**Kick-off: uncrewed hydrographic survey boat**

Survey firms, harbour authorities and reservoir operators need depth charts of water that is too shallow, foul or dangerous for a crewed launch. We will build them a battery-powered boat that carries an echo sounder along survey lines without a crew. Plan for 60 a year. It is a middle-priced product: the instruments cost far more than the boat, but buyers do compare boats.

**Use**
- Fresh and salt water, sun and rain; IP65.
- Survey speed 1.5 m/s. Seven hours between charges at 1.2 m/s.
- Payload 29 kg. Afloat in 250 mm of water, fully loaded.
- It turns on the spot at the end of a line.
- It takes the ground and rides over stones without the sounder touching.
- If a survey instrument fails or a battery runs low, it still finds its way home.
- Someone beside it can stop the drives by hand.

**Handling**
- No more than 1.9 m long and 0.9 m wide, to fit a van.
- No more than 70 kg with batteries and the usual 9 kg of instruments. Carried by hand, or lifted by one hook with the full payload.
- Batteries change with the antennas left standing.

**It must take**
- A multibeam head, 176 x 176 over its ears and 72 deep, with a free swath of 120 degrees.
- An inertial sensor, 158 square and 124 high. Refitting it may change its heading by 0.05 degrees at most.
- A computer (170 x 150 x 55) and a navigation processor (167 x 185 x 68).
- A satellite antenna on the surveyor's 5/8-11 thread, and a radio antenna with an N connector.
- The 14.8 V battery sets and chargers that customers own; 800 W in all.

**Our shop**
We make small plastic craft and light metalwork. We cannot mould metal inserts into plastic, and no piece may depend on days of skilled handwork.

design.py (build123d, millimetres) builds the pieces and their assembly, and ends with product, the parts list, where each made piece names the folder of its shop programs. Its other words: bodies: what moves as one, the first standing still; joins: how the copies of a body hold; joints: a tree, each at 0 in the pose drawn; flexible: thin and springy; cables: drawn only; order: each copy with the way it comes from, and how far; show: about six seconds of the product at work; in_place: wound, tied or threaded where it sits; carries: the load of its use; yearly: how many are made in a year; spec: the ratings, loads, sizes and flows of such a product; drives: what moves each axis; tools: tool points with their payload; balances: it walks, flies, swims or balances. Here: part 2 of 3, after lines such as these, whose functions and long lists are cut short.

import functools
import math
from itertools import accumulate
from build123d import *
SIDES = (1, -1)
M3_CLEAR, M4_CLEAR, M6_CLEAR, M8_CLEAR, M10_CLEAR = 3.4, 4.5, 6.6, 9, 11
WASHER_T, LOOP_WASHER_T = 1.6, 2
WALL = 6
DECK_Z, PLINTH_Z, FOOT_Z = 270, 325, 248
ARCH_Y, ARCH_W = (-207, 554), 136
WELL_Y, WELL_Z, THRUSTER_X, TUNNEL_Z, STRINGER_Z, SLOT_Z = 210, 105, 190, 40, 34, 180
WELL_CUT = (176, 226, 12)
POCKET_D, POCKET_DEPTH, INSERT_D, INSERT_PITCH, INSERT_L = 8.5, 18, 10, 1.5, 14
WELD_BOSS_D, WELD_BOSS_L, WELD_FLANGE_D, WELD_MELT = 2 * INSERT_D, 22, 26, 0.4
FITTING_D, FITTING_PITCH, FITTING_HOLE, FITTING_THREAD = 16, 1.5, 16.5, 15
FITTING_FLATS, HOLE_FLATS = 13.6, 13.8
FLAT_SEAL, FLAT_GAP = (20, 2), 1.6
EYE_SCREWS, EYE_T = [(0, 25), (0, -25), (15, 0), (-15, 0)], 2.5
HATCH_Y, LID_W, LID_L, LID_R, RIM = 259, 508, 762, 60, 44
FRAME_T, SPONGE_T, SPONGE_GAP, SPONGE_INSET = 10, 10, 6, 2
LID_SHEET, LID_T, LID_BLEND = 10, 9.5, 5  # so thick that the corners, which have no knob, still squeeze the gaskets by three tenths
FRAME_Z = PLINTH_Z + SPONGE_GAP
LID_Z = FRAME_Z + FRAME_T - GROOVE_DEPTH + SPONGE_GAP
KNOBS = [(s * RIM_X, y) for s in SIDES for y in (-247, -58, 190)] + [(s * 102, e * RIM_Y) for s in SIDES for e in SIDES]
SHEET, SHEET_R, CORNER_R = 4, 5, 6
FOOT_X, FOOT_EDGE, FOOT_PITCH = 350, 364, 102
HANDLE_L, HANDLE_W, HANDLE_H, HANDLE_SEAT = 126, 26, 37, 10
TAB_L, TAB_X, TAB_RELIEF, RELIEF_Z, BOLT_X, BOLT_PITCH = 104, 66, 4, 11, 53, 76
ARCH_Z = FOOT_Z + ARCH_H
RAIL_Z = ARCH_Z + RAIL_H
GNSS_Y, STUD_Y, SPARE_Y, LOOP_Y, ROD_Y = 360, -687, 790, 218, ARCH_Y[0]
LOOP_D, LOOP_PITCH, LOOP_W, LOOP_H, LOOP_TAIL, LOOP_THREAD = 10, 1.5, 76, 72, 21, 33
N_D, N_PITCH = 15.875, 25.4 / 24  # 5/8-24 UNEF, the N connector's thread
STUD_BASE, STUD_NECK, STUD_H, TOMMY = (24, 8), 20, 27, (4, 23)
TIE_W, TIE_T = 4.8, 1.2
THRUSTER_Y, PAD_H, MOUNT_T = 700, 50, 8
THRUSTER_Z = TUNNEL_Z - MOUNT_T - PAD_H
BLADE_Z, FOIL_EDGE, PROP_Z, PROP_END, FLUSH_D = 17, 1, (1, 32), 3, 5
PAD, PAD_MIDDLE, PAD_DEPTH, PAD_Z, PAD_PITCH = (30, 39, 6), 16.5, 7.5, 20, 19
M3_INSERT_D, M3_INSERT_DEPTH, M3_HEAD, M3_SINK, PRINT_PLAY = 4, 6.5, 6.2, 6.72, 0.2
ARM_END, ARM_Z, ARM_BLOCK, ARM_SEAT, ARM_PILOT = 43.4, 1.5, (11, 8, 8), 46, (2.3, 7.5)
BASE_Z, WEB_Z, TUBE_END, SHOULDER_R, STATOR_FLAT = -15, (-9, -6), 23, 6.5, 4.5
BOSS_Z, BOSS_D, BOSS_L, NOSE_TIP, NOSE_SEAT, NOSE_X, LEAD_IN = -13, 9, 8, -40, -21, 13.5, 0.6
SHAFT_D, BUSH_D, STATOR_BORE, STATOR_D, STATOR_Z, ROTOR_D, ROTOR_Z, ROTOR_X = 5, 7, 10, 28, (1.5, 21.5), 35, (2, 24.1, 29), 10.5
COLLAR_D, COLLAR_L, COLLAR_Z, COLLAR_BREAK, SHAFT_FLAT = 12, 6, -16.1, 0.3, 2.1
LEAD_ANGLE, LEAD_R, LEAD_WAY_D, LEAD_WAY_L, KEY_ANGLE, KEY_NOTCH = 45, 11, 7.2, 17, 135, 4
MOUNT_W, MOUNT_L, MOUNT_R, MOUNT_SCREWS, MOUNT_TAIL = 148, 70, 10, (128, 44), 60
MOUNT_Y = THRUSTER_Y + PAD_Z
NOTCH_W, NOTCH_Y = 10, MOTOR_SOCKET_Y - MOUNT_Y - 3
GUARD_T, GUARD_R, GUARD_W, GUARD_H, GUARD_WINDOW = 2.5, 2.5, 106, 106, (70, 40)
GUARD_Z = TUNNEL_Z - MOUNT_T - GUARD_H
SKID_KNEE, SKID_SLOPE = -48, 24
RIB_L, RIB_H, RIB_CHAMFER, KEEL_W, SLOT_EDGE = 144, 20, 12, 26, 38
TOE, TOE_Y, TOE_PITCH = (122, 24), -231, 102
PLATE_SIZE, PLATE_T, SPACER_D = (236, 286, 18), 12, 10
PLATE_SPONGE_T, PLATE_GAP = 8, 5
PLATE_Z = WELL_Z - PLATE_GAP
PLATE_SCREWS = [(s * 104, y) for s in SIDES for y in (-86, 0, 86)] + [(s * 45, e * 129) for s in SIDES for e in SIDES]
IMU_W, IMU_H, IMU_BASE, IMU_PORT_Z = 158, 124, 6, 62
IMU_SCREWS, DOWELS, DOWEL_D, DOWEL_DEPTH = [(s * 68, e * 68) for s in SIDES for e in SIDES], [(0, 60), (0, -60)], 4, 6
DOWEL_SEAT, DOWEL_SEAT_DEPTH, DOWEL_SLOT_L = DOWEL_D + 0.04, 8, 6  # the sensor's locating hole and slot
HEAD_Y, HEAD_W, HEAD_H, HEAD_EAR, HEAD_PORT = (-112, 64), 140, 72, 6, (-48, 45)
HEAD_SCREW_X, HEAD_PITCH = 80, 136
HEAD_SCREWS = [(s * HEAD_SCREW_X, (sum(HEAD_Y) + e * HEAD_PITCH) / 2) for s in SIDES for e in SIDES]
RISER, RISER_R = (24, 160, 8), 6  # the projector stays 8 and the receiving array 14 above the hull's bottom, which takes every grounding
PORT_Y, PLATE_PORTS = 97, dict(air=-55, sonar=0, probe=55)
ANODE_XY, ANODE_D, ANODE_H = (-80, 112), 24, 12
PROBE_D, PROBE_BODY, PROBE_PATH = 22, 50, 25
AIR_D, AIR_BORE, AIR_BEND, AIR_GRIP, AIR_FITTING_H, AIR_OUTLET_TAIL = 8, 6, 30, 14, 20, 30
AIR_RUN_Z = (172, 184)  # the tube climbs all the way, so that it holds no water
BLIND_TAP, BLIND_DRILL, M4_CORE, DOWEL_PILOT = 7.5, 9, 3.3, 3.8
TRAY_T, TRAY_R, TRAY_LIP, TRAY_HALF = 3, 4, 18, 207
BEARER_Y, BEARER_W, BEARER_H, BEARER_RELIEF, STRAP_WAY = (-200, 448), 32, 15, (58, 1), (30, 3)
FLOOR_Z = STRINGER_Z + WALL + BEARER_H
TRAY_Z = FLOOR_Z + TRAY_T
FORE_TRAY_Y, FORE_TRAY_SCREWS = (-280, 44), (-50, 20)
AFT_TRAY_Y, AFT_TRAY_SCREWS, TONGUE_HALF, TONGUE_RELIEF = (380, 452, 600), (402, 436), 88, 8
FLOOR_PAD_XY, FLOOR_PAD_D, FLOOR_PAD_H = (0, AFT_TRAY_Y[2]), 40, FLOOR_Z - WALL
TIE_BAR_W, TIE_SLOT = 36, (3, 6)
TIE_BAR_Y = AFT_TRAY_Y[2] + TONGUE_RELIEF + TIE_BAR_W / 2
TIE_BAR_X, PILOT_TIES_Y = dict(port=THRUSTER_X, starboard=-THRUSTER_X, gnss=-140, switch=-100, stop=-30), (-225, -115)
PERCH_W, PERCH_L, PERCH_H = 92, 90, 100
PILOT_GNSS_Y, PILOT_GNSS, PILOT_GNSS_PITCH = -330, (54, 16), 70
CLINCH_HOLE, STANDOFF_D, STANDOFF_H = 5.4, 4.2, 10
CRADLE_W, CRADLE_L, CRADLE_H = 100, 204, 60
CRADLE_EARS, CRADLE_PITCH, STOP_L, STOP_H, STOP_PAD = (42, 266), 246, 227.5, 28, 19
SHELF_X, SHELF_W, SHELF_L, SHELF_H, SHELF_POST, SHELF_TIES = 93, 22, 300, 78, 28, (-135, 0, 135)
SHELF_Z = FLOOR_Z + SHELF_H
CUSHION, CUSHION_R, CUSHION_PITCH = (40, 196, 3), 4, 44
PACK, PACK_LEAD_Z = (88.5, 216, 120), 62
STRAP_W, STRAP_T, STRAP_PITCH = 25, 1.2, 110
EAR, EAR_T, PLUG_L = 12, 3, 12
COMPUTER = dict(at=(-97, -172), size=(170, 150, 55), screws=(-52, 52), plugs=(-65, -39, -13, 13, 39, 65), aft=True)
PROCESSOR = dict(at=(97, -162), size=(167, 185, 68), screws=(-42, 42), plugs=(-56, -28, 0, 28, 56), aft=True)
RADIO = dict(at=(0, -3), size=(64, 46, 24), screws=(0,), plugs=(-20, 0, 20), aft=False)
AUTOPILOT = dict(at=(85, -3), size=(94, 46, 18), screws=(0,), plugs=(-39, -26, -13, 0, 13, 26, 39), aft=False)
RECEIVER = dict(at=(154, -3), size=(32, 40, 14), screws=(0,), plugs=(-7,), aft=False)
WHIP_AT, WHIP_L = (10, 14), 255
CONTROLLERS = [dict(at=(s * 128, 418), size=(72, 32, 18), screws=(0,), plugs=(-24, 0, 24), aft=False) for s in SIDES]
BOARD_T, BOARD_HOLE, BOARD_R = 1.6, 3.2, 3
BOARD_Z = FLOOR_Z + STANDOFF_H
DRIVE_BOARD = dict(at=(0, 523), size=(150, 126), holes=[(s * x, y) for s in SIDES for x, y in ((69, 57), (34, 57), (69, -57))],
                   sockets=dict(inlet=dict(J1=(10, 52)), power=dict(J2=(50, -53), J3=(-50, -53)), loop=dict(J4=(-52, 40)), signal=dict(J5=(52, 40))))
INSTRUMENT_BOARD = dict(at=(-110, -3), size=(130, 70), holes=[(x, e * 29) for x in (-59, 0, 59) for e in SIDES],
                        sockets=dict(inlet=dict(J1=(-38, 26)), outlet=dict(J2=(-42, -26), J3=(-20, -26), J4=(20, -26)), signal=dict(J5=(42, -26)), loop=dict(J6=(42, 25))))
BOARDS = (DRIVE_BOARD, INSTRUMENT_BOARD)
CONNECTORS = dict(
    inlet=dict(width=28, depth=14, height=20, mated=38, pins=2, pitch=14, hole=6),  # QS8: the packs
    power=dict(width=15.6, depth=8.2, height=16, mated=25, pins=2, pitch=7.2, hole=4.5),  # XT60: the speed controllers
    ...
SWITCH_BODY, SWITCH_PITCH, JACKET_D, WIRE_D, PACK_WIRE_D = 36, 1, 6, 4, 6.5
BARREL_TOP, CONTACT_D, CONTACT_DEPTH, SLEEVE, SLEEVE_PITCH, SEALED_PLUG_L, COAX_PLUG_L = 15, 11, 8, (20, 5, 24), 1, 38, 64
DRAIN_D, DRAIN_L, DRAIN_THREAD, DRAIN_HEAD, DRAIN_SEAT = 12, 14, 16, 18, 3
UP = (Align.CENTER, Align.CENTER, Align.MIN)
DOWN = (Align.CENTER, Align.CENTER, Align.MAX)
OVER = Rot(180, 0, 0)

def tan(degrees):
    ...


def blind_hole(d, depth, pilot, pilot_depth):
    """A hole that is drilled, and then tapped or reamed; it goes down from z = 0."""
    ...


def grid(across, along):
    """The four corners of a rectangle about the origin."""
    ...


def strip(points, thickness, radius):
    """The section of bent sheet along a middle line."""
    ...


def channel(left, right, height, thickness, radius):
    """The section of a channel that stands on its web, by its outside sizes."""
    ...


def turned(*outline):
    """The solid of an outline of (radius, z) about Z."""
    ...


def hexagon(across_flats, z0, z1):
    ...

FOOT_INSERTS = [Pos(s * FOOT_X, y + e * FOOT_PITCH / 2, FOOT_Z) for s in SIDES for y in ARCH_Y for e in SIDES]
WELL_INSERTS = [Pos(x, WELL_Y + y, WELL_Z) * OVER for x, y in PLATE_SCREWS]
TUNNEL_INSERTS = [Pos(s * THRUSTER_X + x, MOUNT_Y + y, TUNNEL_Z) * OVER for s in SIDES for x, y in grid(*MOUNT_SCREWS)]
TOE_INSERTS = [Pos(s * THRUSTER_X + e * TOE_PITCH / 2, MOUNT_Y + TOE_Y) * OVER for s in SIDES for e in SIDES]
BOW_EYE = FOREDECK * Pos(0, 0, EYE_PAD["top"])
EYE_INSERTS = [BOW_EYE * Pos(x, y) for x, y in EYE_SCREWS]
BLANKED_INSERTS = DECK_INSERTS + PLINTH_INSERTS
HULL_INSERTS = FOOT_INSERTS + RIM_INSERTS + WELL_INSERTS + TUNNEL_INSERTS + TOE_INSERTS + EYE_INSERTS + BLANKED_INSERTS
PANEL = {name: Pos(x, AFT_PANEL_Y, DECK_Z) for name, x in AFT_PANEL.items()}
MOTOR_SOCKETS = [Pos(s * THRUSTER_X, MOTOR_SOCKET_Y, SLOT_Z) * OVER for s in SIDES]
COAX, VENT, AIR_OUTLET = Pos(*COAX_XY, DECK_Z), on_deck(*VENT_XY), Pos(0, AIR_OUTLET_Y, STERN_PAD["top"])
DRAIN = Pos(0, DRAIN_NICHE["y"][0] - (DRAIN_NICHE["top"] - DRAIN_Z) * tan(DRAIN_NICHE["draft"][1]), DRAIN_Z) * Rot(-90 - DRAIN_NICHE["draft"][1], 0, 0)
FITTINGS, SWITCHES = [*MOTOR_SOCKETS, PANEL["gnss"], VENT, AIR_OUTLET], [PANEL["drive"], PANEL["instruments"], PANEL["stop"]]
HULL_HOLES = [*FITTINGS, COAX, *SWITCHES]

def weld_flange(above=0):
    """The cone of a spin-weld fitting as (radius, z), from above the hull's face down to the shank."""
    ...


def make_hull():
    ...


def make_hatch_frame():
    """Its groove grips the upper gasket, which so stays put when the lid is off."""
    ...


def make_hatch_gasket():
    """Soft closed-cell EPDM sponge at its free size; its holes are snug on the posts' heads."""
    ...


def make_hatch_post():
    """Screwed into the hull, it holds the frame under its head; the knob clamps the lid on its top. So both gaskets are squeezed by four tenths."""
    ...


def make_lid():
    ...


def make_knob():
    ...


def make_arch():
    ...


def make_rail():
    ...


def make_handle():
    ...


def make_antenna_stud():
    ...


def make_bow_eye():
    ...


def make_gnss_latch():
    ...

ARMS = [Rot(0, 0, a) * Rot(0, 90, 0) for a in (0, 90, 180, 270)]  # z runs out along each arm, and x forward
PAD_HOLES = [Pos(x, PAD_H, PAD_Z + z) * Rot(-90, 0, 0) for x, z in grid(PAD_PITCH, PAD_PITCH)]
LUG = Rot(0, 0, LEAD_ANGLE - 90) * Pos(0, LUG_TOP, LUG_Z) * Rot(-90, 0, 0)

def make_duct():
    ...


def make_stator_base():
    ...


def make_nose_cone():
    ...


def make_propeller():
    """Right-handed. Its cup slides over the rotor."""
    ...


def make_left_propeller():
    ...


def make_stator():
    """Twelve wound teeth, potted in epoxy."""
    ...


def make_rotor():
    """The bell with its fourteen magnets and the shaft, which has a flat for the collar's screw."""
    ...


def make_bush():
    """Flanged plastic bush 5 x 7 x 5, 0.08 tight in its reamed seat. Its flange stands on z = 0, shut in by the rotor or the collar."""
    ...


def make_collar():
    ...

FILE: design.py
def make_thruster_mount():
    """Its tail shuts the transom's slot from below, so that the propeller draws no air astern; the lead slips sideways into the notch."""
    with BuildPart() as mount:
        with BuildSketch() as outline:
            with Locations((0, MOUNT_TAIL / 2)):
                RectangleRounded(MOUNT_W, MOUNT_L + MOUNT_TAIL, MOUNT_R)
            SlotCenterPoint((0, MOUNT_L / 2 + MOUNT_TAIL), (0, NOTCH_Y), NOTCH_W, mode=Mode.SUBTRACT)
            fillet(outline.vertices().group_by(Axis.Y)[-1].sort_by(Axis.X)[1:3], NOTCH_W / 5)
        extrude(amount=MOUNT_T)
        with Locations((0, 0, MOUNT_T)):
            with GridLocations(*MOUNT_SCREWS, 2, 2):
                Hole(M6_CLEAR / 2)
            with GridLocations(PAD_PITCH, PAD_PITCH, 2, 2):
                CounterSinkHole(M3_CLEAR / 2, M3_SINK / 2, counter_sink_angle=90)
    return mount.part


SKID_W, SKID_RISE = GUARD_W - 2 * (GUARD_T + GUARD_R), -GUARD_Z - GUARD_T
SKID_RUN = SKID_RISE / tan(SKID_SLOPE)


RAMP = Pos(0, SKID_KNEE - SKID_RUN / 2, (GUARD_T + SKID_RISE) / 2) * Rot(-SKID_SLOPE, 0, 0) * Pos(0, 0, -GUARD_T / 2)  # the middle of the ramp's underside


def ramp_slots():
    """Two slots let the water through to the duct; their corners are the reliefs of the keel's bends."""
    inner = KEEL_W / 2 - GUARD_R - 1.5 * GUARD_T
    with BuildSketch() as slots:
        with GridLocations(SLOT_EDGE + inner, 0, 2, 1):
            RectangleRounded(SLOT_EDGE - inner, RIB_L + 2 * GUARD_T, GUARD_T / 2)
    return slots.sketch


def ramp_ribs(width):
    """A channel along the ramp, with its two ribs toward the hull."""
    with BuildPart() as ribs:
        with BuildSketch(Plane.XZ):
            add(channel(-width / 2, width / 2, RIB_H, GUARD_T, GUARD_R))
        extrude(amount=RIB_L / 2, both=True)
        chamfer(ribs.edges().filter_by(Axis.X).group_by(Axis.Z)[-1], RIB_CHAMFER)
    return ribs.part


def make_thruster_guard():
    """A stirrup round the duct, on which the boat stands ashore. Its skid runs up to the hull's bottom, so that it rides over weed and stones.

    The skid's ramp has four ribs: one bent up along each edge, and two out of its slots, which make the middle bar a keel."""
    side, floor, top = (GUARD_W - GUARD_T) / 2, GUARD_T / 2, GUARD_H - GUARD_T / 2
    with BuildPart() as guard:
        with BuildSketch(Plane.XZ):
            add(strip([(-MOUNT_W / 2, top), (-side, top), (-side, floor), (side, floor), (side, top), (MOUNT_W / 2, top)], GUARD_T, GUARD_R))
        extrude(amount=MOUNT_L / 2, both=True)
        fillet(guard.edges().filter_by(Axis.Z).filter_by(lambda e: abs(e.center().X) > MOUNT_W / 2 - 0.1), CORNER_R)
        with BuildSketch(Plane.YZ):
            add(strip([(0, floor), (SKID_KNEE, floor), (SKID_KNEE - SKID_RUN, floor + SKID_RISE), (TOE_Y, floor + SKID_RISE)], GUARD_T, GUARD_R))
        extrude(amount=SKID_W / 2, both=True)
        with BuildSketch(Plane((0, TOE_Y, SKID_RISE))):
            RectangleRounded(*TOE, CORNER_R)
            with GridLocations(TOE_PITCH, 0, 2, 1):
                Circle(M6_CLEAR / 2, mode=Mode.SUBTRACT)
        extrude(amount=GUARD_T)
        with Locations(RAMP):
            add(ramp_ribs(GUARD_W))
        with BuildSketch(Plane(RAMP)):
            add(ramp_slots())
        extrude(amount=GUARD_T + 1, both=True, mode=Mode.SUBTRACT)
        with Locations(RAMP):
            add(ramp_ribs(KEEL_W))
        with BuildSketch(Plane.YZ * Pos(0, GUARD_H / 2)):
            SlotOverall(*GUARD_WINDOW, rotation=90)
        extrude(amount=GUARD_W / 2, both=True, mode=Mode.SUBTRACT)
        with Locations((0, 0, GUARD_H)), GridLocations(*MOUNT_SCREWS, 2, 2):
            Hole(M6_CLEAR / 2, GUARD_T)
    return guard.part


# ================================================================ sonar
def make_sonar_plate():
    """z = 0 is the dry face. The instruments' holes are blind, so that nothing leaks."""
    with BuildPart() as plate:
        with BuildSketch():
            RectangleRounded(*PLATE_SIZE)
        extrude(amount=-PLATE_T)
        with Locations(*PLATE_SCREWS):
            Hole(M6_CLEAR / 2)
        with Locations(*[(x, PORT_Y) for x in PLATE_PORTS.values()]):
            Hole(FITTING_D / 2)
        with Locations(*IMU_SCREWS, *[Pos(x, y, -PLATE_T) * OVER for x, y in (*HEAD_SCREWS, ANODE_XY)]):
            add(blind_hole(4, BLIND_TAP, M4_CORE, BLIND_DRILL), mode=Mode.SUBTRACT)
        with Locations(*DOWELS):
            add(blind_hole(DOWEL_D, BLIND_TAP, DOWEL_PILOT, BLIND_DRILL), mode=Mode.SUBTRACT)
    return plate.part


def make_sonar_gasket():
    """Closed-cell EPDM sponge at its free thickness; the spacers round the screws stop its squeeze at three eighths."""
    with BuildPart() as gasket:
        with BuildSketch():
            RectangleRounded(*PLATE_SIZE)
            RectangleRounded(*WELL_CUT, mode=Mode.SUBTRACT)
            with Locations(*PLATE_SCREWS):
                Circle(SPACER_D / 2 + 0.25, mode=Mode.SUBTRACT)
        extrude(amount=PLATE_SPONGE_T / 2, both=True)
    return gasket.part


def make_sonar_riser():
    """Two of them hang the head just inside the well's mouth, whose rim leaves 150 degrees free for a swath of 120."""
    with BuildPart() as riser:
        with BuildSketch():
            RectangleRounded(*RISER[:2], RISER_R)
            with GridLocations(0, HEAD_PITCH, 1, 2):
                Circle(M4_CLEAR / 2, mode=Mode.SUBTRACT)
        extrude(amount=RISER[2])
    return riser.part


def make_anode():
    """It wastes in place of the aluminium round the stainless screws."""
    with BuildPart() as anode:
        Cylinder(ANODE_D / 2, ANODE_H, align=UP)
        fillet(anode.edges().sort_by(Axis.Z)[-1], 3)
        with Locations((0, 0, ANODE_H)):
            CounterBoreHole(M4_CLEAR / 2, 4, ANODE_H - HEAD_EAR)
    return anode.part


def make_sonar_head():
    """Multibeam head: a flat receiving array forward, a curved projector aft. It hangs from z = 0."""
    front, back = HEAD_Y
    with BuildPart() as head:
        with Locations((0, (front + back) / 2)):
            Box(HEAD_W, back - front, HEAD_H - 18, align=DOWN)
            fillet(head.edges().filter_by(Axis.Z), 12)
            Box(2 * HEAD_SCREW_X + 16, back - front - 16, HEAD_EAR, align=DOWN)
        with Locations((0, front + 28, 18 - HEAD_H)):
            Box(HEAD_W - 10, 40, 12, align=DOWN)
        with Locations((0, back - 62, 30 - HEAD_H)):
            Cylinder(30, 110, rotation=(90, 0, 0))
        with Locations((HEAD_PORT[0], back, -HEAD_PORT[1])):
            Cylinder(8, PLUG_L, rotation=(-90, 0, 0), align=UP)
        with Locations(*HEAD_SCREWS):
            Hole(M4_CLEAR / 2)
    return head.part


def make_inertial_sensor():
    """A hole on the after dowel places it; a slot on the forward one sets its heading, and takes up the scatter of the dowels' distance."""
    with BuildPart() as sensor:
        Cylinder(IMU_W / 2 - 4, IMU_H, align=UP)
        fillet(sensor.edges().sort_by(Axis.Z)[-1], 10)
        with BuildSketch():
            RectangleRounded(IMU_W, IMU_W, 8)
            with Locations(*IMU_SCREWS):
                Circle(M4_CLEAR / 2, mode=Mode.SUBTRACT)
        extrude(amount=IMU_BASE)
        with Locations((0, 0, IMU_PORT_Z)):
            Cylinder(8, IMU_W / 2 + PLUG_L, rotation=(90, 0, 0), align=UP)
        with BuildSketch():
            with Locations(DOWELS[0]):
                Circle(DOWEL_SEAT / 2)
            with Locations(DOWELS[1]):
                SlotOverall(DOWEL_SLOT_L, DOWEL_SEAT, rotation=90)
        extrude(amount=DOWEL_SEAT_DEPTH, mode=Mode.SUBTRACT)
    return sensor.part


# ================================================================ trays, batteries and electronics
def unit_screws(unit):
    """Where a unit's screws stand on its tray."""
    return [(unit["at"][0] + x, unit["at"][1] + e * (unit["size"][1] + EAR) / 2) for x in unit["screws"] for e in SIDES]


def on_board(board, places):
    return [(board["at"][0] + x, board["at"][1] + y) for x, y in places]


FORE_NUTS = [place for unit in (COMPUTER, PROCESSOR, RADIO, AUTOPILOT, RECEIVER) for place in unit_screws(unit)]
AFT_NUTS = [place for unit in CONTROLLERS for place in unit_screws(unit)]
AFT_POSTS, FORE_POSTS = (on_board(board, board["holes"]) for board in BOARDS)
# The trays' holes: (diameter, places)
FORE_TRAY_HOLES = [(M6_CLEAR, [(s * THRUSTER_X, y) for s in SIDES for y in FORE_TRAY_SCREWS]), (CLINCH_HOLE, FORE_NUTS), (STANDOFF_D, FORE_POSTS)]
AFT_TRAY_HOLES = [(M6_CLEAR, [(s * THRUSTER_X, y) for s in SIDES for y in AFT_TRAY_SCREWS] + [FLOOR_PAD_XY]), (CLINCH_HOLE, AFT_NUTS), (STANDOFF_D, AFT_POSTS)]
PERCH_NUTS = [(s * PILOT_GNSS_PITCH / 2, PILOT_GNSS_Y) for s in SIDES]
# Where a lead is tied down on a tray, by the lead's diameter
FORE_TIES = {WIRE_D: [(0, y) for y in PILOT_TIES_Y]}
AFT_TIES = {d: [(TIE_BAR_X[name], TIE_BAR_Y) for name in names] for d, names in ((JACKET_D, ("port", "starboard", "gnss")), (WIRE_D, ("switch", "stop")))}


def tie_slots(ties):
    """A slot on each side of each lead."""
    with BuildSketch() as slots:
        for d, places in ties.items():
            with Locations(*places), GridLocations(d + TIE_SLOT[0], 0, 2, 1):
                RectangleRounded(*TIE_SLOT, 0.5)
    return slots.sketch


BEARER_HOLES = [*FORE_TRAY_SCREWS, *(WELL_Y - e * CRADLE_PITCH / 2 for e in SIDES), *AFT_TRAY_SCREWS]
STRAP_WAYS = [WELL_Y + e * STRAP_PITCH / 2 for e in SIDES]


def make_floor_bearer():
    """Welded onto a stringer, it takes the screws of trays and cradle, so that none of them enters the hull's bottom. Its tail is relieved over the stringer's uneven end."""
    with BuildPart() as bearer:
        with Locations((0, sum(BEARER_Y) / 2)):
            Box(BEARER_W, BEARER_Y[1] - BEARER_Y[0], BEARER_H, align=UP)
        with Locations(*[(0, y, BEARER_H) for y in BEARER_HOLES]):
            Hole(POCKET_D / 2)
        with Locations(*[(0, y, BEARER_H) for y in STRAP_WAYS]):
            Box(BEARER_W, *STRAP_WAY, align=DOWN, mode=Mode.SUBTRACT)
        with Locations((0, BEARER_Y[1])):
            Box(BEARER_W, *BEARER_RELIEF, align=(Align.CENTER, Align.MAX, Align.MIN), mode=Mode.SUBTRACT)
    return bearer.part


def make_floor_pad():
    """Welded onto the bottom between the tunnels, it holds the end of the aft tray's tongue, where the drive pack's plug is pushed in and pulled out."""
    with BuildPart() as pad:
        Cylinder(FLOOR_PAD_D / 2, FLOOR_PAD_H, align=UP)
        Hole(POCKET_D / 2)
    return pad.part


def make_fore_tray():
    """Its front lip rises to a perch, the ground plane of the autopilot's GNSS receiver: above the computers, and ahead of the arch."""
    front, top = FORE_TRAY_Y[0] + TRAY_T / 2, PERCH_H - TRAY_T / 2
    with BuildPart() as tray:
        with BuildSketch(Plane.YZ):
            add(channel(*FORE_TRAY_Y, TRAY_LIP, TRAY_T, TRAY_R))
        extrude(amount=TRAY_HALF, both=True)
        fillet(tray.edges().filter_by(Axis.Y).group_by(Axis.Z)[-1], CORNER_R)
        with BuildSketch(Plane.YZ):
            add(strip([(front, TRAY_LIP), (front, top), (FORE_TRAY_Y[0] - PERCH_L, top)], TRAY_T, TRAY_R))
        extrude(amount=PERCH_W / 2, both=True)
        fillet(tray.edges().filter_by(Axis.Z).group_by(Axis.Y)[0], CORNER_R)
        for d, places in (*FORE_TRAY_HOLES, (CLINCH_HOLE, [(x, y, PERCH_H) for x, y in PERCH_NUTS])):
            with Locations(*places):
                Hole(d / 2, TRAY_T)
        extrude(tie_slots(FORE_TIES), TRAY_T, both=True, mode=Mode.SUBTRACT)
    return tray.part


def make_aft_tray():
    """Its wings are screwed to the bearers and spread the controllers' heat; its tongue reaches aft between the tunnels, is screwed to the floor pad, and ends in a bar that holds the stern's leads."""
    front, waist, back = AFT_TRAY_Y
    with BuildPart() as tray:
        with BuildSketch(Plane.YZ):
            add(strip([(front + TRAY_T / 2, TRAY_LIP), (front + TRAY_T / 2, TRAY_T / 2), (waist, TRAY_T / 2)], TRAY_T, TRAY_R))
        extrude(amount=TRAY_HALF, both=True)
        fillet(tray.edges().filter_by(Axis.Z).group_by(Axis.Y)[-1] + tray.edges().filter_by(Axis.Y).group_by(Axis.Z)[-1], CORNER_R)
        with Locations((0, waist)):
            Box(2 * (TONGUE_HALF - TRAY_T - TRAY_R), TONGUE_RELIEF, TRAY_T, align=(Align.CENTER, Align.MIN, Align.MIN))
        with BuildSketch(Plane.XZ.offset(-back)):
            add(channel(-TONGUE_HALF, TONGUE_HALF, TRAY_LIP, TRAY_T, TRAY_R))
        extrude(amount=back - waist - TONGUE_RELIEF)
        fillet(tray.edges().filter_by(Axis.X).group_by(Axis.Z)[-1].filter_by(lambda e: e.center().Y > waist), CORNER_R)
        with BuildSketch():
            with Locations((0, back)):
                Rectangle(2 * (TONGUE_HALF - TRAY_T - TRAY_R), TONGUE_RELIEF, align=(Align.CENTER, Align.MIN))
            with Locations((0, TIE_BAR_Y)):
                RectangleRounded(2 * TRAY_HALF, TIE_BAR_W, CORNER_R)
            add(tie_slots(AFT_TIES), mode=Mode.SUBTRACT)
        extrude(amount=TRAY_T)
        for d, places in AFT_TRAY_HOLES:
            with Locations(*places):
                Hole(d / 2, TRAY_T)
    return tray.part


STOP_X = (CRADLE_EARS[0] / 2 + TRAY_T, CRADLE_W / 2 - TRAY_T - TRAY_R)


def make_battery_cradle():
    """The pack lies between two stops at each end; the ears are screwed down flat on the bearer.

    Two posts on its inboard wall carry a shelf over the well's roof, on which a loom passes from tray to tray, clear of the pack's way out."""
    wall, top, middle = (TRAY_T - CRADLE_W) / 2, SHELF_H - TRAY_T / 2, SHELF_X - THRUSTER_X
    with BuildPart() as cradle:
        with BuildSketch(Plane.XZ):
            add(channel(-CRADLE_W / 2, CRADLE_W / 2, CRADLE_H, TRAY_T, TRAY_R))
        extrude(amount=CRADLE_L / 2, both=True)
        fillet(cradle.edges().filter_by(Axis.X).group_by(Axis.Z)[-1].group_by(Axis.X)[-1], CORNER_R)
        with BuildSketch(*[Plane.XZ.offset(e * (CRADLE_L - SHELF_POST) / 2) for e in SIDES]):
            add(strip([(wall, CRADLE_H), (wall, top), (middle, top)], TRAY_T, TRAY_R))
        extrude(amount=SHELF_POST / 2, both=True)
        with BuildSketch(Plane((middle, 0, SHELF_H))):
            RectangleRounded(SHELF_W, SHELF_L, CORNER_R)
        extrude(amount=-TRAY_T)
        with BuildSketch(*[Plane.YZ.offset(s * sum(STOP_X) / 2) for s in SIDES]):
            add(channel(-STOP_L / 2, STOP_L / 2, STOP_H, TRAY_T, TRAY_R))
        extrude(amount=(STOP_X[1] - STOP_X[0]) / 2, both=True)
        fillet(cradle.edges().filter_by(Axis.Y).filter_by_position(Axis.Z, STOP_H - 0.1, STOP_H + 0.1), CORNER_R)
        with BuildSketch():
            RectangleRounded(*CRADLE_EARS, CORNER_R)
            with GridLocations(0, CRADLE_PITCH, 1, 2):
                Circle(M6_CLEAR / 2, mode=Mode.SUBTRACT)
        extrude(amount=TRAY_T)
    return cradle.part


def make_cushion():
    """Self-adhesive sponge that lines the cradles."""
    with BuildPart() as cushion:
        with BuildSketch():
            RectangleRounded(*CUSHION[:2], CUSHION_R)
        extrude(amount=CUSHION[2])
    return cushion.part


def make_stop_pad():
    """Self-adhesive sponge between a stop and its pack's soft end."""
    with BuildPart() as pad:
        with BuildSketch():
            RectangleRounded(STOP_PAD, STOP_PAD, CUSHION_R)
        extrude(amount=CUSHION[2])
    return pad.part


def make_battery_pack():
    """Its leads leave at +y."""
    with BuildPart() as pack:
        Box(*PACK, align=UP)
        fillet(pack.edges(), 4)
        with Locations((0, PACK[1] / 2, PACK_LEAD_Z)):
            Box(CONNECTORS["inlet"]["width"], 8, 10)
    return pack.part


def make_battery_strap():
    """Hook-and-loop webbing, over the pack and under the cradle; z = 0 is the cradle's underside."""
    wall, pack, top = CRADLE_W / 2, PACK[0] / 2, TRAY_T + CUSHION[2] + PACK[2]
    with BuildSketch() as inside:
        Polygon((-wall, 0), (wall, 0), (wall, CRADLE_H), (pack, top), (-pack, top), (-wall, CRADLE_H), align=None)
        fillet(inside.vertices().group_by(Axis.Y)[-1], 3)
        fillet(inside.vertices().group_by(Axis.Y)[0], TRAY_T + TRAY_R)
    with BuildPart() as strap:
        with BuildSketch(Plane.XZ):
            offset(inside.sketch, STRAP_T)
            add(inside.sketch, mode=Mode.SUBTRACT)
        extrude(amount=STRAP_W / 2, both=True)
        with Locations((20, 0, top + STRAP_T)):
            Box(14, STRAP_W + 6, 4, align=UP)
    return strap.part


def make_unit(size, screws, plugs, aft, at):
    """A bought box with a mounting ear at each end and its leads' plugs in their sockets; the large ones have cooling fins."""
    width, length, height = size
    with BuildPart() as unit:
        Box(width, length, height, align=UP)
        fillet(unit.edges().filter_by(Axis.Z), 4)
        with BuildSketch():
            RectangleRounded(width - 8, length + 2 * EAR, 3)
            with Locations(*[(x, e * (length + EAR) / 2) for x in screws for e in SIDES]):
                Circle(M4_CLEAR / 2, mode=Mode.SUBTRACT)
        extrude(amount=EAR_T)
        if aft:
            with Locations((0, 0, height)), GridLocations(10, 0, 15, 1):
                Box(6, length - 24, 6, align=DOWN, mode=Mode.SUBTRACT)
        with Locations(*[plug_place(size, aft, x) for x in plugs]):
            Cylinder(6, PLUG_L, align=DOWN)
    return unit.part


def make_pilot_gnss():
    """The autopilot's own receiver, which sees the sky through the polyethylene deck. Its lead leaves at +y."""
    d, height = PILOT_GNSS
    with BuildPart() as receiver:
        Cylinder(d / 2, height, align=UP)
        fillet(receiver.edges().sort_by(Axis.Z)[-1], 6)
        with BuildSketch():
            SlotCenterToCenter(PILOT_GNSS_PITCH, EAR)
            with GridLocations(PILOT_GNSS_PITCH, 0, 2, 1):
                Circle(M4_CLEAR / 2, mode=Mode.SUBTRACT)
        extrude(amount=EAR_T)
        with Locations((0, 0, height / 3)):
            Cylinder(WIRE_D, d / 2 + PLUG_L, rotation=(-90, 0, 0), align=UP)
    return receiver.part


def make_tie(width, d):
    """Drawn tight round a strip of sheet of this width and the leads that lie on it along Y, which are d thick; z = 0 is the strip's top."""
    with BuildSketch() as inside:
        with Locations((0, (d - TRAY_T) / 2)):
            Rectangle(width, d + TRAY_T)
        fillet(inside.vertices().group_by(Axis.Y)[-1], d / 2 - 0.1)
    with BuildPart() as tie:
        with BuildSketch(Plane.XZ):
            offset(inside.sketch, TIE_T)
            add(inside.sketch, mode=Mode.SUBTRACT)
        extrude(amount=TIE_W / 2, both=True)
    return tie.part


def make_receiver_antenna():
    """A whip that reaches above the water line, under the lid."""
    return turned((0, 0), (5, 0), (5, 40), (3, WHIP_L - 2), (2, WHIP_L), (0, WHIP_L))


def plug_place(size, aft, x):
    """The tail of a plug, on a unit's after face or on its top."""
    return Pos(x, size[1] / 2 + PLUG_L, size[2] - 10) * Rot(-90, 0, 0) if aft else Pos(x, 0, size[2] + PLUG_L)


def bare_board(size, holes, sockets, at):
    with BuildPart() as board:
        with BuildSketch():
            RectangleRounded(*size, BOARD_R)
            with Locations(*holes):
                Circle(BOARD_HOLE / 2, mode=Mode.SUBTRACT)
            for kind, places in sockets.items():
                connector = CONNECTORS[kind]
                with Locations(*places.values()), GridLocations(connector["pitch"], 0, connector["pins"], 1):
                    Circle(connector["hole"] / 2, mode=Mode.SUBTRACT)
        extrude(amount=BOARD_T)
    return board.part


def make_drive_board():
    return bare_board(**DRIVE_BOARD)


def make_instrument_board():
    return bare_board(**INSTRUMENT_BOARD)


def keyed(width, depth, z0, z1):
    """A connector's shell: two cut corners at one end key it."""
    with BuildPart() as shell:
        with BuildSketch(Plane.XY.offset(z0)) as outline:
            Rectangle(width, depth)
            chamfer(outline.vertices().group_by(Axis.X)[0], depth / 4)
        extrude(amount=z1 - z0)
    return shell.part


def make_socket(width, depth, height, pins, pitch, hole, **_):
    with BuildPart() as socket:
        add(keyed(width, depth, 0, height))
        add(keyed(width - 2, depth - 2, height / 2, height), mode=Mode.SUBTRACT)
        with GridLocations(pitch, 0, pins, 1):
            Cylinder(hole / 2 - 0.15, BOARD_T + 1.5, align=DOWN)
    return socket.part


def make_plug(width, depth, height, mated, **_):
    with BuildPart() as plug:
        add(keyed(width, depth, height, mated))
        add(keyed(width - 2.1, depth - 2.1, height / 2 + 0.5, height))
    return plug.part


# ================================================================ bought fittings; z = 0 is the face that they seal on
def make_weld_boss():
    """As welded: its flange has melted down into the countersink, and its driving head is cut off flush."""
    outer, bore = WELD_BOSS_D / 2, POCKET_D / 2
    return turned((bore, 0), *weld_flange(), (outer, 2 - WELD_BOSS_L), (outer - 1, -WELD_BOSS_L), (0, -WELD_BOSS_L), (0, -POCKET_DEPTH), (bore, -POCKET_DEPTH))


def make_insert():
    """Self-tapping, M6 inside and M10 outside; its cutting slot is left off"""
    return turned((3, 0), (INSERT_D / 2, 0), (INSERT_D / 2, 2 - INSERT_L), (POCKET_D / 2 - 0.25, -INSERT_L), (3, -INSERT_L))


def make_fitting_seal():
    """Flat rubber at its free thickness: the fitting's nut squeezes it by a fifth."""
    return make_ring(FITTING_D, FLAT_SEAL[0], -FLAT_SEAL[1] / 2, FLAT_SEAL[1] / 2)


def panel_fitting(*head, d=FITTING_D):
    """A fitting with a threaded shank under a hexagon."""
    with BuildPart() as fitting:
        Cylinder(d / 2, FITTING_THREAD, align=DOWN)
        add(hexagon(20, 0, 4))
        add(turned((0, 4), *head, (0, head[-1][1])))
    return fitting.part


def with_flats(fitting):
    """The shank keeps a round neck for its seal, and has two flats from there down."""
    with BuildPart() as keyed_fitting:
        add(fitting)
        with Locations((0, 0, 0.2 - FLAT_GAP)), GridLocations(FITTING_FLATS + FITTING_D, 0, 2, 1):
            Box(FITTING_D, FITTING_D, FITTING_THREAD, align=DOWN, mode=Mode.SUBTRACT)
    return keyed_fitting.part


def panel_switch(*head):
    """A 16 mm switch with an M16 x 1 bush under a round bezel."""
    bush, body = FITTING_D / 2, FITTING_D / 2 - 1.5
    return with_flats(turned((0, -SWITCH_BODY), (body, -SWITCH_BODY), (body, -FITTING_THREAD), (bush, -FITTING_THREAD), (bush, 0), (11, 0), (11, 4), *head, (0, head[-1][1])))


def make_bulkhead_socket(d=FITTING_D):
    """Its pigtail's plug passes the hole and the nut."""
    with BuildPart() as socket:
        add(with_flats(panel_fitting((d / 2, 4), (d / 2, BARREL_TOP), d=d)))
        with Locations((0, 0, BARREL_TOP)):
            Hole(CONTACT_D / 2, CONTACT_DEPTH)
    return socket.part


def make_bulkhead_plug(d=FITTING_D, length=SEALED_PLUG_L):
    """Keyed, and moulded onto its lead; the sleeve screws onto the socket's barrel. Key and seal lie inside it"""
    nose, tip, (sleeve, mouth, top) = CONTACT_D / 2 - 0.1, BARREL_TOP - CONTACT_DEPTH + 0.5, SLEEVE
    with BuildPart() as plug:
        add(turned((0, tip), (nose - 0.5, tip), (nose, tip + 0.5), (nose, BARREL_TOP), (d / 2, BARREL_TOP), (d / 2, mouth), (sleeve / 2, mouth), (sleeve / 2, top),
                   (7, top + 2), (4.5, length), (0, length)))
        with Locations((0, 0, mouth + 3)), PolarLocations(sleeve / 2 + 1, 10):
            Cylinder(1.6, top - mouth - 6, align=UP, mode=Mode.SUBTRACT)
    return plug.part


def make_velocity_probe():
    """It times sound over the gap to its mirror, and so gives the head the speed by which to steer its beams."""
    with BuildPart() as probe:
        add(panel_fitting((PROBE_D / 2 - 2, 4), (PROBE_D / 2, 6), (PROBE_D / 2, PROBE_BODY + PROBE_PATH + 5)))
        with Locations((0, 0, PROBE_BODY)):
            Box(PROBE_D - 7, PROBE_D, PROBE_PATH, align=UP, mode=Mode.SUBTRACT)
    return probe.part


def make_air_fitting():
    """A push-in fitting in the well's roof."""
    with BuildPart() as fitting:
        add(panel_fitting((7, 4), (7, AIR_FITTING_H)))
        with Locations((0, 0, AIR_FITTING_H)):
            CounterBoreHole(AIR_BORE / 2, AIR_D / 2, AIR_GRIP)
    return fitting.part


def make_air_outlet():
    """A push-in fitting under the deck, with a cowl over it."""
    with BuildPart() as outlet:
        add(panel_fitting((9, 4), (5.5, 10), (5.5, 23), (4.5, 24)))
        Cylinder(6.5, AIR_OUTLET_TAIL, align=DOWN)
        with Locations(Pos(0, 0, -AIR_OUTLET_TAIL) * OVER):
            CounterBoreHole(AIR_BORE / 2, AIR_D / 2, AIR_GRIP, AIR_OUTLET_TAIL + 21)
        with Locations(Plane.XZ * Pos(0, 17)):
            Hole(2.5)
    return outlet.part


def make_air_tube():
    """It lets the air out of the well, which so fills to the water line."""
    start = Vector(PLATE_PORTS["air"], WELL_Y + PORT_Y, PLATE_Z + FLAT_GAP + AIR_FITTING_H - AIR_GRIP)
    end = AIR_OUTLET.position + Vector(0, 0, FLAT_GAP - AIR_OUTLET_TAIL + AIR_GRIP)
    with BuildPart() as tube:
        with BuildLine():
            FilletPolyline(start, *(Vector(point.X, point.Y, z) for point, z in zip((start, end), AIR_RUN_Z)), end, radius=AIR_BEND)
        with BuildSketch(Plane(start)):
            Circle(AIR_D / 2)
            Circle(AIR_BORE / 2, mode=Mode.SUBTRACT)
        sweep()
    return tube.part


def make_switch():
    with BuildPart() as switch:
        add(panel_switch((8, 4), (8, 9)))
        with Locations((0, 0, 9)):
            Box(5, 15, 12, align=UP)
    return switch.part


def make_stop_button():
    return panel_switch((8, 4), (8, 14), (15, 16), (15, 22), (9, 26))


def make_vent():
    return panel_fitting((8, 4), (8, 6), (10, 6), (10, 9), (7, 11))

def make_drain_socket():
    """Spin-welded into the transom like the bosses, so that it can't turn with its plug, and needs neither nut nor seal."""
    outer, bore = WELD_BOSS_D / 2, DRAIN_D / 2
    return turned((bore, DRAIN_SEAT), (outer, DRAIN_SEAT), (outer, 0), *weld_flange(), (outer, 2 - DRAIN_L), (outer - 1, -DRAIN_L), (bore, -DRAIN_L))


def make_drain_seal():
    return make_ring(DRAIN_D, DRAIN_HEAD, -FLAT_SEAL[1] / 2, FLAT_SEAL[1] / 2)


def make_drain_plug():
    """z = 0 bears on its seal."""
    with BuildPart() as plug:
        add(turned(*shank(DRAIN_D, DRAIN_THREAD), (DRAIN_D / 2, 0), (DRAIN_HEAD / 2, 0), (DRAIN_HEAD / 2, 3), (0, 3)))
        with Locations((0, 0, 3)):
            Box(4, 16, 9, align=UP)
    return plug.part


# ================================================================ standard parts
def with_socket(screw, key, top, depth):
    with BuildPart() as part:
        add(screw)
        add(hexagon(key, top - depth, top), mode=Mode.SUBTRACT)
    return part.part


def shank(d, length):
    return (0, -length), (0.4 * d, -length), (d / 2, 0.1 * d - length)


def make_socket_screw(d, length):
    """ISO 4762"""
    head, key = {3: (5.5, 2.5), 4: (7, 3), 6: (10, 5), 8: (13, 6)}[d]
    return with_socket(turned(*shank(d, length), (d / 2, 0), (head / 2, 0), (head / 2, 0.9 * d), (0.45 * head, d), (0, d)), key, d, 0.55 * d)


def make_button_screw(d, length):
    """ISO 7380"""
    head, key, top = {3: (5.7, 2, 1.65), 4: (7.6, 2.5, 2.2), 6: (10.5, 4, 3.3)}[d]
    return with_socket(turned(*shank(d, length), (d / 2, 0), (head / 2, 0), (head / 2, 0.15 * top), (0.42 * head, 0.55 * top), (0.25 * head, top), (0, top)), key, top, 0.6 * top)


def make_countersunk_screw(d, length):
    """ISO 10642"""
    return with_socket(turned(*shank(d, length), (d / 2, -0.62 * d), (1.12 * d, 0), (0, 0)), 2 * d / 3, 0, 0.35 * d)


def make_tapping_screw(d, length):
    head, top = 1.9 * d, 0.83 * d
    with BuildPart() as screw:
        add(turned((0, -length), (0.1 * d, -length), (d / 2, 0.8 * d - length), (d / 2, 0), (head / 2, 0), (head / 2, 0.55 * top), (0.33 * head, top), (0, top)))
        with Locations((0, 0, top)), PolarLocations(0, 2, angular_range=180):
            Box(d, 0.2 * d, top / 2, align=DOWN, mode=Mode.SUBTRACT)
    return screw.part


def make_set_screw():
    """ISO 4026 M3 x 4"""
    return with_socket(turned(*shank(3, 4), (1.5, 0), (0, 0)), 1.5, 0, 1.5)


def make_nut(d, across_flats, height, collar=0):
    with BuildPart() as nut:
        add(hexagon(across_flats, 0, height))
        if collar:
            Cylinder(0.46 * across_flats, height + collar, align=UP)
        Hole(d / 2)
    return nut.part


def make_ring(bore, outside, z0, z1):
    """A washer, a spacer, a heat-set insert or a standoff."""
    return turned((bore / 2, z0), (outside / 2, z0), (outside / 2, z1), (bore / 2, z1))


def make_clinch_nut():
    return turned((2, -0.9), (CLINCH_HOLE / 2, -0.9), (CLINCH_HOLE / 2, 0), (3.95, 0), (3.95, 2), (2, 2))


def make_dowel():
    """ISO 2338 4 x 12"""
    return turned((0, 0), (1.6, 0), (2, 0.4), (2, 11.6), (1.6, 12), (0, 12))


# ================================================================ places
ASHORE = Pos(0, 0, -GUARD_Z)
THRUSTERS = [Plane((s * THRUSTER_X, THRUSTER_Y, THRUSTER_Z), x_dir=(-1, 0, 0), z_dir=(0, 1, 0)).location for s in SIDES]
HATCH, SONAR, GNSS, ROD = Pos(0, HATCH_Y), Pos(0, WELL_Y, PLATE_Z), Pos(0, GNSS_Y, RAIL_Z + STUD_H), Pos(0, ROD_Y, RAIL_Z)
# The drive bank lies to port with its leads aft, the instrument bank to starboard with its leads forward
CRADLES = [Pos(THRUSTER_X, WELL_Y, FLOOR_Z), Pos(-THRUSTER_X, WELL_Y, FLOOR_Z) * Rot(0, 0, 180)]
PACKS = [cradle * Pos(0, 0, TRAY_T + CUSHION[2]) for cradle in CRADLES]
FLOOR_INSERTS = [Pos(s * THRUSTER_X, y, FLOOR_Z) for s in SIDES for y in BEARER_HOLES] + [Pos(*FLOOR_PAD_XY, FLOOR_Z)]
FLOOR_CUSHIONS = [cradle * Pos(s * CUSHION_PITCH / 2, 0, TRAY_T) for cradle in CRADLES for s in SIDES]
SIDE_CUSHIONS = [cradle * Pos(s * (CRADLE_W / 2 - TRAY_T), 0, CRADLE_H - CUSHION[0] / 2 - 1) * Rot(0, -90 * s, 0) for cradle in CRADLES for s in SIDES]
STOP_PADS = [cradle * Pos(x, y, STOP_H - STOP_PAD / 2 - 1) * Rot(math.copysign(90, y), 0, 0) for cradle in CRADLES for x, y in grid(sum(STOP_X), STOP_L - 2 * TRAY_T)]
WET_FACE = SONAR * Pos(0, 0, -PLATE_T)
HEAD, ANODE = WET_FACE * Pos(0, 0, -RISER[2]), WET_FACE * Pos(*ANODE_XY) * OVER
AIR_FITTING = SONAR * Pos(PLATE_PORTS["air"], PORT_Y)
SONAR_SOCKET, PROBE = (WET_FACE * Pos(PLATE_PORTS[name], PORT_Y) * OVER for name in ("sonar", "probe"))
DATA_SOCKETS, SEALS = [PANEL["gnss"], SONAR_SOCKET], [*HULL_HOLES, AIR_FITTING, SONAR_SOCKET, PROBE]
RAIL_BOLTS = [Pos(x, y + dy, ARCH_Z) for y in ARCH_Y for x, dy in grid(2 * BOLT_X, BOLT_PITCH)]
LOOP_LEGS = [Pos(0, LOOP_Y + s * LOOP_W / 2, RAIL_Z) for s in SIDES]
STUDS = [Pos(0, y, RAIL_Z) for y in (STUD_Y, GNSS_Y)]
UNDER_SHEET = Pos(0, 0, -SHEET) * OVER
ON_WASHER, ON_SEAL, UNDER_WALL = Pos(0, 0, WASHER_T), Pos(0, 0, FLAT_GAP), Pos(0, 0, -WALL) * OVER
PLATE_BOLTS = [place * Pos(0, 0, PLATE_GAP + PLATE_T) for place in WELL_INSERTS]
PERCH = Pos(0, PILOT_GNSS_Y, FLOOR_Z + PERCH_H)
# The underside of the sheet at each clinch nut, in the order in which the trays get them
UNIT_NUTS = [Pos(x, y, FLOOR_Z + z) for places, z in ((FORE_NUTS, 0), (PERCH_NUTS, PERCH_H - TRAY_T), (AFT_NUTS, 0)) for x, y in places]
LEAD_TIES = [*(place * LUG for place in THRUSTERS), *(Pos(x, y, TRAY_Z) for x, y in AFT_TIES[JACKET_D])]
WIRE_TIES = [Pos(x, y, TRAY_Z) for x, y in FORE_TIES[WIRE_D] + AFT_TIES[WIRE_D]]
BOARD_SOCKETS = {kind: [Pos(x, y, BOARD_Z + BOARD_T) for board in BOARDS for x, y in on_board(board, board["sockets"].get(kind, {}).values())] for kind in CONNECTORS}

if __name__ == "__main__":
    arch, handle, knob, gasket, stud, latch = make_arch(), make_handle(), make_knob(), make_hatch_gasket(), make_antenna_stud(), make_gnss_latch()
    duct, base, nose, stator, rotor, bush, collar = make_duct(), make_stator_base(), make_nose_cone(), make_stator(), make_rotor(), make_bush(), make_collar()
    mount, guard, cradle, pad, pack, strap = make_thruster_mount(), make_thruster_guard(), make_battery_cradle(), make_stop_pad(), make_battery_pack(), make_battery_strap()
    cushion, controller, switch, bearer, riser = make_cushion(), make_unit(**CONTROLLERS[0]), make_switch(), make_floor_bearer(), make_sonar_riser()
    weld_boss, insert, flat_seal, post = make_weld_boss(), make_insert(), make_fitting_seal(), make_hatch_post()
    bulkhead_socket, bulkhead_plug = make_bulkhead_socket(), make_bulkhead_plug()
    sockets, plugs = ({kind: make(**sizes) for kind, sizes in CONNECTORS.items()} for make in (make_socket, make_plug))
    m3x12, m4x12, m4x20, m6x20, m6x25, m6x30, m8x16 = (make_socket_screw(*size) for size in ((3, 12), (4, 12), (4, 20), (6, 20), (6, 25), (6, 30), (8, 16)))
    button3, button4, button6 = make_button_screw(3, 8), make_button_screw(4, 8), make_button_screw(6, 12)
    sunk3, tapping3 = make_countersunk_screw(3, 12), make_tapping_screw(2.9, 9.5)
    lock_nut6, nut10, lock_nut10 = make_nut(6, 10, 5.2, 1.8), make_nut(10, 16, 8.4), make_nut(10, 16, 8.4, 3)
    fitting_nut, switch_nut, socket_nut = make_nut(FITTING_D, 20, 5), make_nut(FITTING_D, 19, 3), make_nut(N_D, 20, 4)
    washer6, washer8, washer10 = make_ring(6.4, 12, 0, WASHER_T), make_ring(8.4, 16, 0, WASHER_T), make_ring(10.5, 20, 0, LOOP_WASHER_T)
    insert3, spacer = make_ring(3, M3_INSERT_D, -5, 0), make_ring(6.4, SPACER_D, 0, PLATE_GAP)
    standoff, clinch_nut, dowel, set_screw = make_ring(3, STANDOFF_D, 0, STANDOFF_H), make_clinch_nut(), make_dowel(), make_set_screw()
    lead_tie, wire_tie, port_tie, starboard_tie = (make_tie(width, d) for width, d in ((JACKET_D, JACKET_D), (WIRE_D, WIRE_D), (SHELF_W, WIRE_D), (SHELF_W, JACKET_D)))
    assembly = Compound(children=[
        ASHORE * make_hull(),  # Hull-1
        *[ASHORE * place * weld_boss for place in HULL_INSERTS],  # Weld boss
        *[ASHORE * place * insert for place in HULL_INSERTS],  # Hull insert
        *[ASHORE * Pos(s * THRUSTER_X, 0, FLOOR_Z - BEARER_H) * bearer for s in SIDES],  # Floor bearer
        ASHORE * Pos(*FLOOR_PAD_XY, WALL) * make_floor_pad(),  # Floor pad-1
        *[ASHORE * place * insert for place in FLOOR_INSERTS],  # Floor insert
        *[ASHORE * place * Pos(0, 0, FLAT_GAP / 2) * flat_seal for place in SEALS],  # Fitting seal
        *[ASHORE * place * ON_SEAL * bulkhead_socket for place in MOTOR_SOCKETS],  # Motor socket
        *[ASHORE * place * ON_SEAL * bulkhead_plug for place in MOTOR_SOCKETS],  # Motor plug
        *[ASHORE * place * ON_SEAL * bulkhead_socket for place in DATA_SOCKETS],  # Data socket
        *[ASHORE * place * ON_SEAL * bulkhead_plug for place in DATA_SOCKETS],  # Data plug
        ASHORE * COAX * ON_SEAL * make_bulkhead_socket(N_D),  # Coax socket-1
        ASHORE * COAX * ON_SEAL * make_bulkhead_plug(N_D, COAX_PLUG_L),  # Coax plug-1
        ASHORE * COAX * UNDER_WALL * socket_nut,  # Coax nut-1
        ASHORE * PANEL["drive"] * ON_SEAL * switch,  # Switch-1
        ASHORE * PANEL["instruments"] * ON_SEAL * switch,  # Switch-2
        ASHORE * PANEL["stop"] * ON_SEAL * make_stop_button(),  # Stop button-1
        ASHORE * VENT * ON_SEAL * make_vent(),  # Vent-1
        ASHORE * DRAIN * make_drain_socket(),  # Drain socket-1
        ASHORE * DRAIN * Pos(0, 0, DRAIN_SEAT + FLAT_GAP / 2) * make_drain_seal(),  # Drain seal-1
        ASHORE * DRAIN * Pos(0, 0, DRAIN_SEAT + FLAT_GAP) * make_drain_plug(),  # Drain plug-1
        ASHORE * AIR_OUTLET * ON_SEAL * make_air_outlet(),  # Air outlet-1
        ASHORE * make_air_tube(),  # Air tube-1
        *[ASHORE * place * UNDER_WALL * fitting_nut for place in FITTINGS],  # Fitting nut
        *[ASHORE * place * UNDER_WALL * switch_nut for place in SWITCHES],  # Switch nut
        ASHORE * BOW_EYE * make_bow_eye(),  # Bow eye-1
        *[ASHORE * place * Pos(0, 0, EYE_T) * button6 for place in EYE_INSERTS],  # Eye screw
        *[ASHORE * place * washer6 for place in BLANKED_INSERTS],  # Deck washer
        *[ASHORE * place * ON_WASHER * button6 for place in BLANKED_INSERTS],  # Blanking screw

        ASHORE * SONAR * make_sonar_plate(),  # Sonar plate-1
        ASHORE * SONAR * Pos(0, 0, PLATE_GAP / 2) * make_sonar_gasket(),  # Sonar gasket-1
        *[ASHORE * place * spacer for place in WELL_INSERTS],  # Spacer
        *[ASHORE * HEAD * Pos(s * HEAD_SCREW_X, sum(HEAD_Y) / 2) * riser for s in SIDES],  # Sonar riser
        ASHORE * HEAD * make_sonar_head(),  # Sonar head-1
        ASHORE * PROBE * ON_SEAL * make_velocity_probe(),  # Velocity probe-1
        ASHORE * AIR_FITTING * ON_SEAL * make_air_fitting(),  # Air fitting-1
        ASHORE * ANODE * make_anode(),  # Anode-1
        ASHORE * SONAR * make_inertial_sensor(),  # Inertial sensor-1
        *[ASHORE * SONAR * Pos(x, y, -DOWEL_DEPTH) * dowel for x, y in DOWELS],  # Dowel
        *[ASHORE * SONAR * Pos(x, y, IMU_BASE) * m4x12 for x, y in IMU_SCREWS],  # Instrument screw
        ASHORE * ANODE * Pos(0, 0, HEAD_EAR) * m4x12,  # Instrument screw-5
        *[ASHORE * HEAD * Pos(x, y, -HEAD_EAR) * OVER * m4x20 for x, y in HEAD_SCREWS],  # Head screw
        *[ASHORE * place * washer6 for place in PLATE_BOLTS],  # Washer
        *[ASHORE * place * ON_WASHER * m6x30 for place in PLATE_BOLTS],  # Plate screw

        *[ASHORE * place * duct for place in THRUSTERS],  # Duct
        *[ASHORE * place * base for place in THRUSTERS],  # Stator base
        *[ASHORE * place * nose for place in THRUSTERS],  # Nose cone
        *[ASHORE * place * stator for place in THRUSTERS],  # Stator
        *[ASHORE * place * rotor for place in THRUSTERS],  # Rotor
        ASHORE * THRUSTERS[0] * make_left_propeller(),  # Left propeller-1
        ASHORE * THRUSTERS[1] * make_propeller(),  # Right propeller-1
        *[ASHORE * place * end * bush for place in THRUSTERS for end in (Pos(0, 0, TUBE_END), Pos(0, 0, WEB_Z[0]) * OVER)],  # Bush
        *[ASHORE * place * Pos(0, 0, COLLAR_Z) * Rot(0, 0, KEY_ANGLE) * collar for place in THRUSTERS],  # Collar
        *[ASHORE * place * Rot(0, 0, KEY_ANGLE) * Pos(SHAFT_FLAT + 4, 0, COLLAR_Z + COLLAR_L / 2) * Rot(0, 90, 0) * set_screw for place in THRUSTERS],  # Set screw
        *[ASHORE * place * Pos(s * ROTOR_X, 0, PROP_Z[1]) * button3 for place in THRUSTERS for s in SIDES],  # Propeller screw
        *[ASHORE * place * Pos(s * NOSE_X, 0, BOSS_Z) * OVER * insert3 for place in THRUSTERS for s in SIDES],  # Nose insert
        *[ASHORE * place * Pos(s * NOSE_X, 0, NOSE_SEAT) * OVER * m3x12 for place in THRUSTERS for s in SIDES],  # Nose screw
        *[ASHORE * place * arm * Pos(0, 0, ARM_SEAT) * tapping3 for place in THRUSTERS for arm in ARMS],  # Arm screw
        *[ASHORE * place * hole * insert3 for place in THRUSTERS for hole in PAD_HOLES],  # Pad insert
        *[ASHORE * place * hole * Pos(0, 0, MOUNT_T) * sunk3 for place in THRUSTERS for hole in PAD_HOLES],  # Pad screw
        *[ASHORE * Pos(s * THRUSTER_X, MOUNT_Y, TUNNEL_Z - MOUNT_T) * mount for s in SIDES],  # Thruster mount
        *[ASHORE * Pos(s * THRUSTER_X, MOUNT_Y, GUARD_Z) * guard for s in SIDES],  # Thruster guard
        *[ASHORE * place * Pos(0, 0, MOUNT_T + GUARD_T) * m6x20 for place in TUNNEL_INSERTS],  # Mount screw
        *[ASHORE * place * Pos(0, 0, GUARD_T) * button6 for place in TOE_INSERTS],  # Skid screw

        ASHORE * Pos(0, 0, FLOOR_Z) * make_fore_tray(),  # Fore tray-1
        ASHORE * Pos(0, 0, FLOOR_Z) * make_aft_tray(),  # Aft tray-1
        *[ASHORE * place * cradle for place in CRADLES],  # Battery cradle
        *[ASHORE * place * Pos(0, 0, TRAY_T) * button6 for place in FLOOR_INSERTS],  # Tray screw
        *[ASHORE * place * cushion for place in FLOOR_CUSHIONS + SIDE_CUSHIONS],  # Cushion
        *[ASHORE * place * pad for place in STOP_PADS],  # Stop pad
        *[ASHORE * place * pack for place in PACKS],  # Battery pack
        *[ASHORE * place * Pos(0, e * STRAP_PITCH / 2) * strap for place in CRADLES for e in SIDES],  # Battery strap
        ASHORE * Pos(*COMPUTER["at"], TRAY_Z) * make_unit(**COMPUTER),  # Computer-1
        ASHORE * Pos(*PROCESSOR["at"], TRAY_Z) * make_unit(**PROCESSOR),  # Navigation processor-1
        ASHORE * Pos(*RADIO["at"], TRAY_Z) * make_unit(**RADIO),  # Data radio-1
        ASHORE * Pos(*AUTOPILOT["at"], TRAY_Z) * make_unit(**AUTOPILOT),  # Autopilot-1
        ASHORE * Pos(*RECEIVER["at"], TRAY_Z) * make_unit(**RECEIVER),  # Control receiver-1
        ASHORE * Pos(*RECEIVER["at"], TRAY_Z) * Pos(*WHIP_AT, RECEIVER["size"][2]) * make_receiver_antenna(),  # Receiver antenna-1
        *[ASHORE * Pos(*unit["at"], TRAY_Z) * controller for unit in CONTROLLERS],  # Speed controller
        ASHORE * PERCH * make_pilot_gnss(),  # Autopilot GNSS receiver-1
        *[ASHORE * place * OVER * clinch_nut for place in UNIT_NUTS],  # Clinch nut
        *[ASHORE * place * Pos(0, 0, TRAY_T + EAR_T) * button4 for place in UNIT_NUTS],  # Unit screw
        ASHORE * Pos(*DRIVE_BOARD["at"], BOARD_Z) * make_drive_board(),  # Drive board-1
        ASHORE * Pos(*INSTRUMENT_BOARD["at"], BOARD_Z) * make_instrument_board(),  # Instrument board-1
        *[ASHORE * Pos(x, y, FLOOR_Z) * standoff for x, y in AFT_POSTS + FORE_POSTS],  # Standoff
        *[ASHORE * Pos(x, y, BOARD_Z + BOARD_T) * button3 for x, y in AFT_POSTS + FORE_POSTS],  # Board screw
        *[ASHORE * place * sockets["inlet"] for place in BOARD_SOCKETS["inlet"]],  # Inlet socket
        *[ASHORE * place * plugs["inlet"] for place in BOARD_SOCKETS["inlet"]],  # Inlet plug
        *[ASHORE * place * sockets["power"] for place in BOARD_SOCKETS["power"]],  # Power socket
        *[ASHORE * place * plugs["power"] for place in BOARD_SOCKETS["power"]],  # Power plug
        *[ASHORE * place * sockets["outlet"] for place in BOARD_SOCKETS["outlet"]],  # Outlet socket
        *[ASHORE * place * plugs["outlet"] for place in BOARD_SOCKETS["outlet"]],  # Outlet plug
        *[ASHORE * place * sockets["loop"] for place in BOARD_SOCKETS["loop"]],  # Loop socket
        *[ASHORE * place * plugs["loop"] for place in BOARD_SOCKETS["loop"]],  # Loop plug
        *[ASHORE * place * sockets["signal"] for place in BOARD_SOCKETS["signal"]],  # Signal socket
        *[ASHORE * place * plugs["signal"] for place in BOARD_SOCKETS["signal"]],  # Signal plug
        *[ASHORE * place * lead_tie for place in LEAD_TIES],  # Lead tie
        *[ASHORE * place * wire_tie for place in WIRE_TIES],  # Wire tie
        *[ASHORE * Pos(SHELF_X, WELL_Y + y, SHELF_Z) * port_tie for y in SHELF_TIES],  # Port loom tie
        *[ASHORE * Pos(-SHELF_X, WELL_Y + y, SHELF_Z) * starboard_tie for y in SHELF_TIES],  # Starboard loom tie

        *[ASHORE * HATCH * Pos(0, 0, z - SPONGE_GAP / 2) * gasket for z in (FRAME_Z, LID_Z)],  # Hatch gasket
        ASHORE * HATCH * Pos(0, 0, FRAME_Z) * make_hatch_frame(),  # Hatch frame-1
        *[ASHORE * HATCH * Pos(x, y, LID_Z) * OVER * post for x, y in KNOBS],  # Hatch post
        ASHORE * HATCH * Pos(0, 0, LID_Z) * make_lid(),  # Lid-1
        *[ASHORE * HATCH * Pos(x, y, LID_Z + LID_T) * knob for x, y in KNOBS],  # Knob

        *[ASHORE * Pos(0, y, FOOT_Z) * arch for y in ARCH_Y],  # Arch
        *[ASHORE * Pos(s * FOOT_X, y, FOOT_Z + SHEET) * handle for s in SIDES for y in ARCH_Y],  # Handle
        *[ASHORE * place * Pos(0, 0, SHEET + HANDLE_SEAT) * m6x25 for place in FOOT_INSERTS],  # Foot screw
        ASHORE * Pos(0, 0, ARCH_Z) * make_rail(),  # Rail-1
        *[ASHORE * place * Pos(0, 0, SHEET) * m6x20 for place in RAIL_BOLTS],  # Rail bolt
        *[ASHORE * place * UNDER_SHEET * washer6 for place in RAIL_BOLTS],  # Washer
        *[ASHORE * place * UNDER_SHEET * ON_WASHER * lock_nut6 for place in RAIL_BOLTS],  # Lock nut
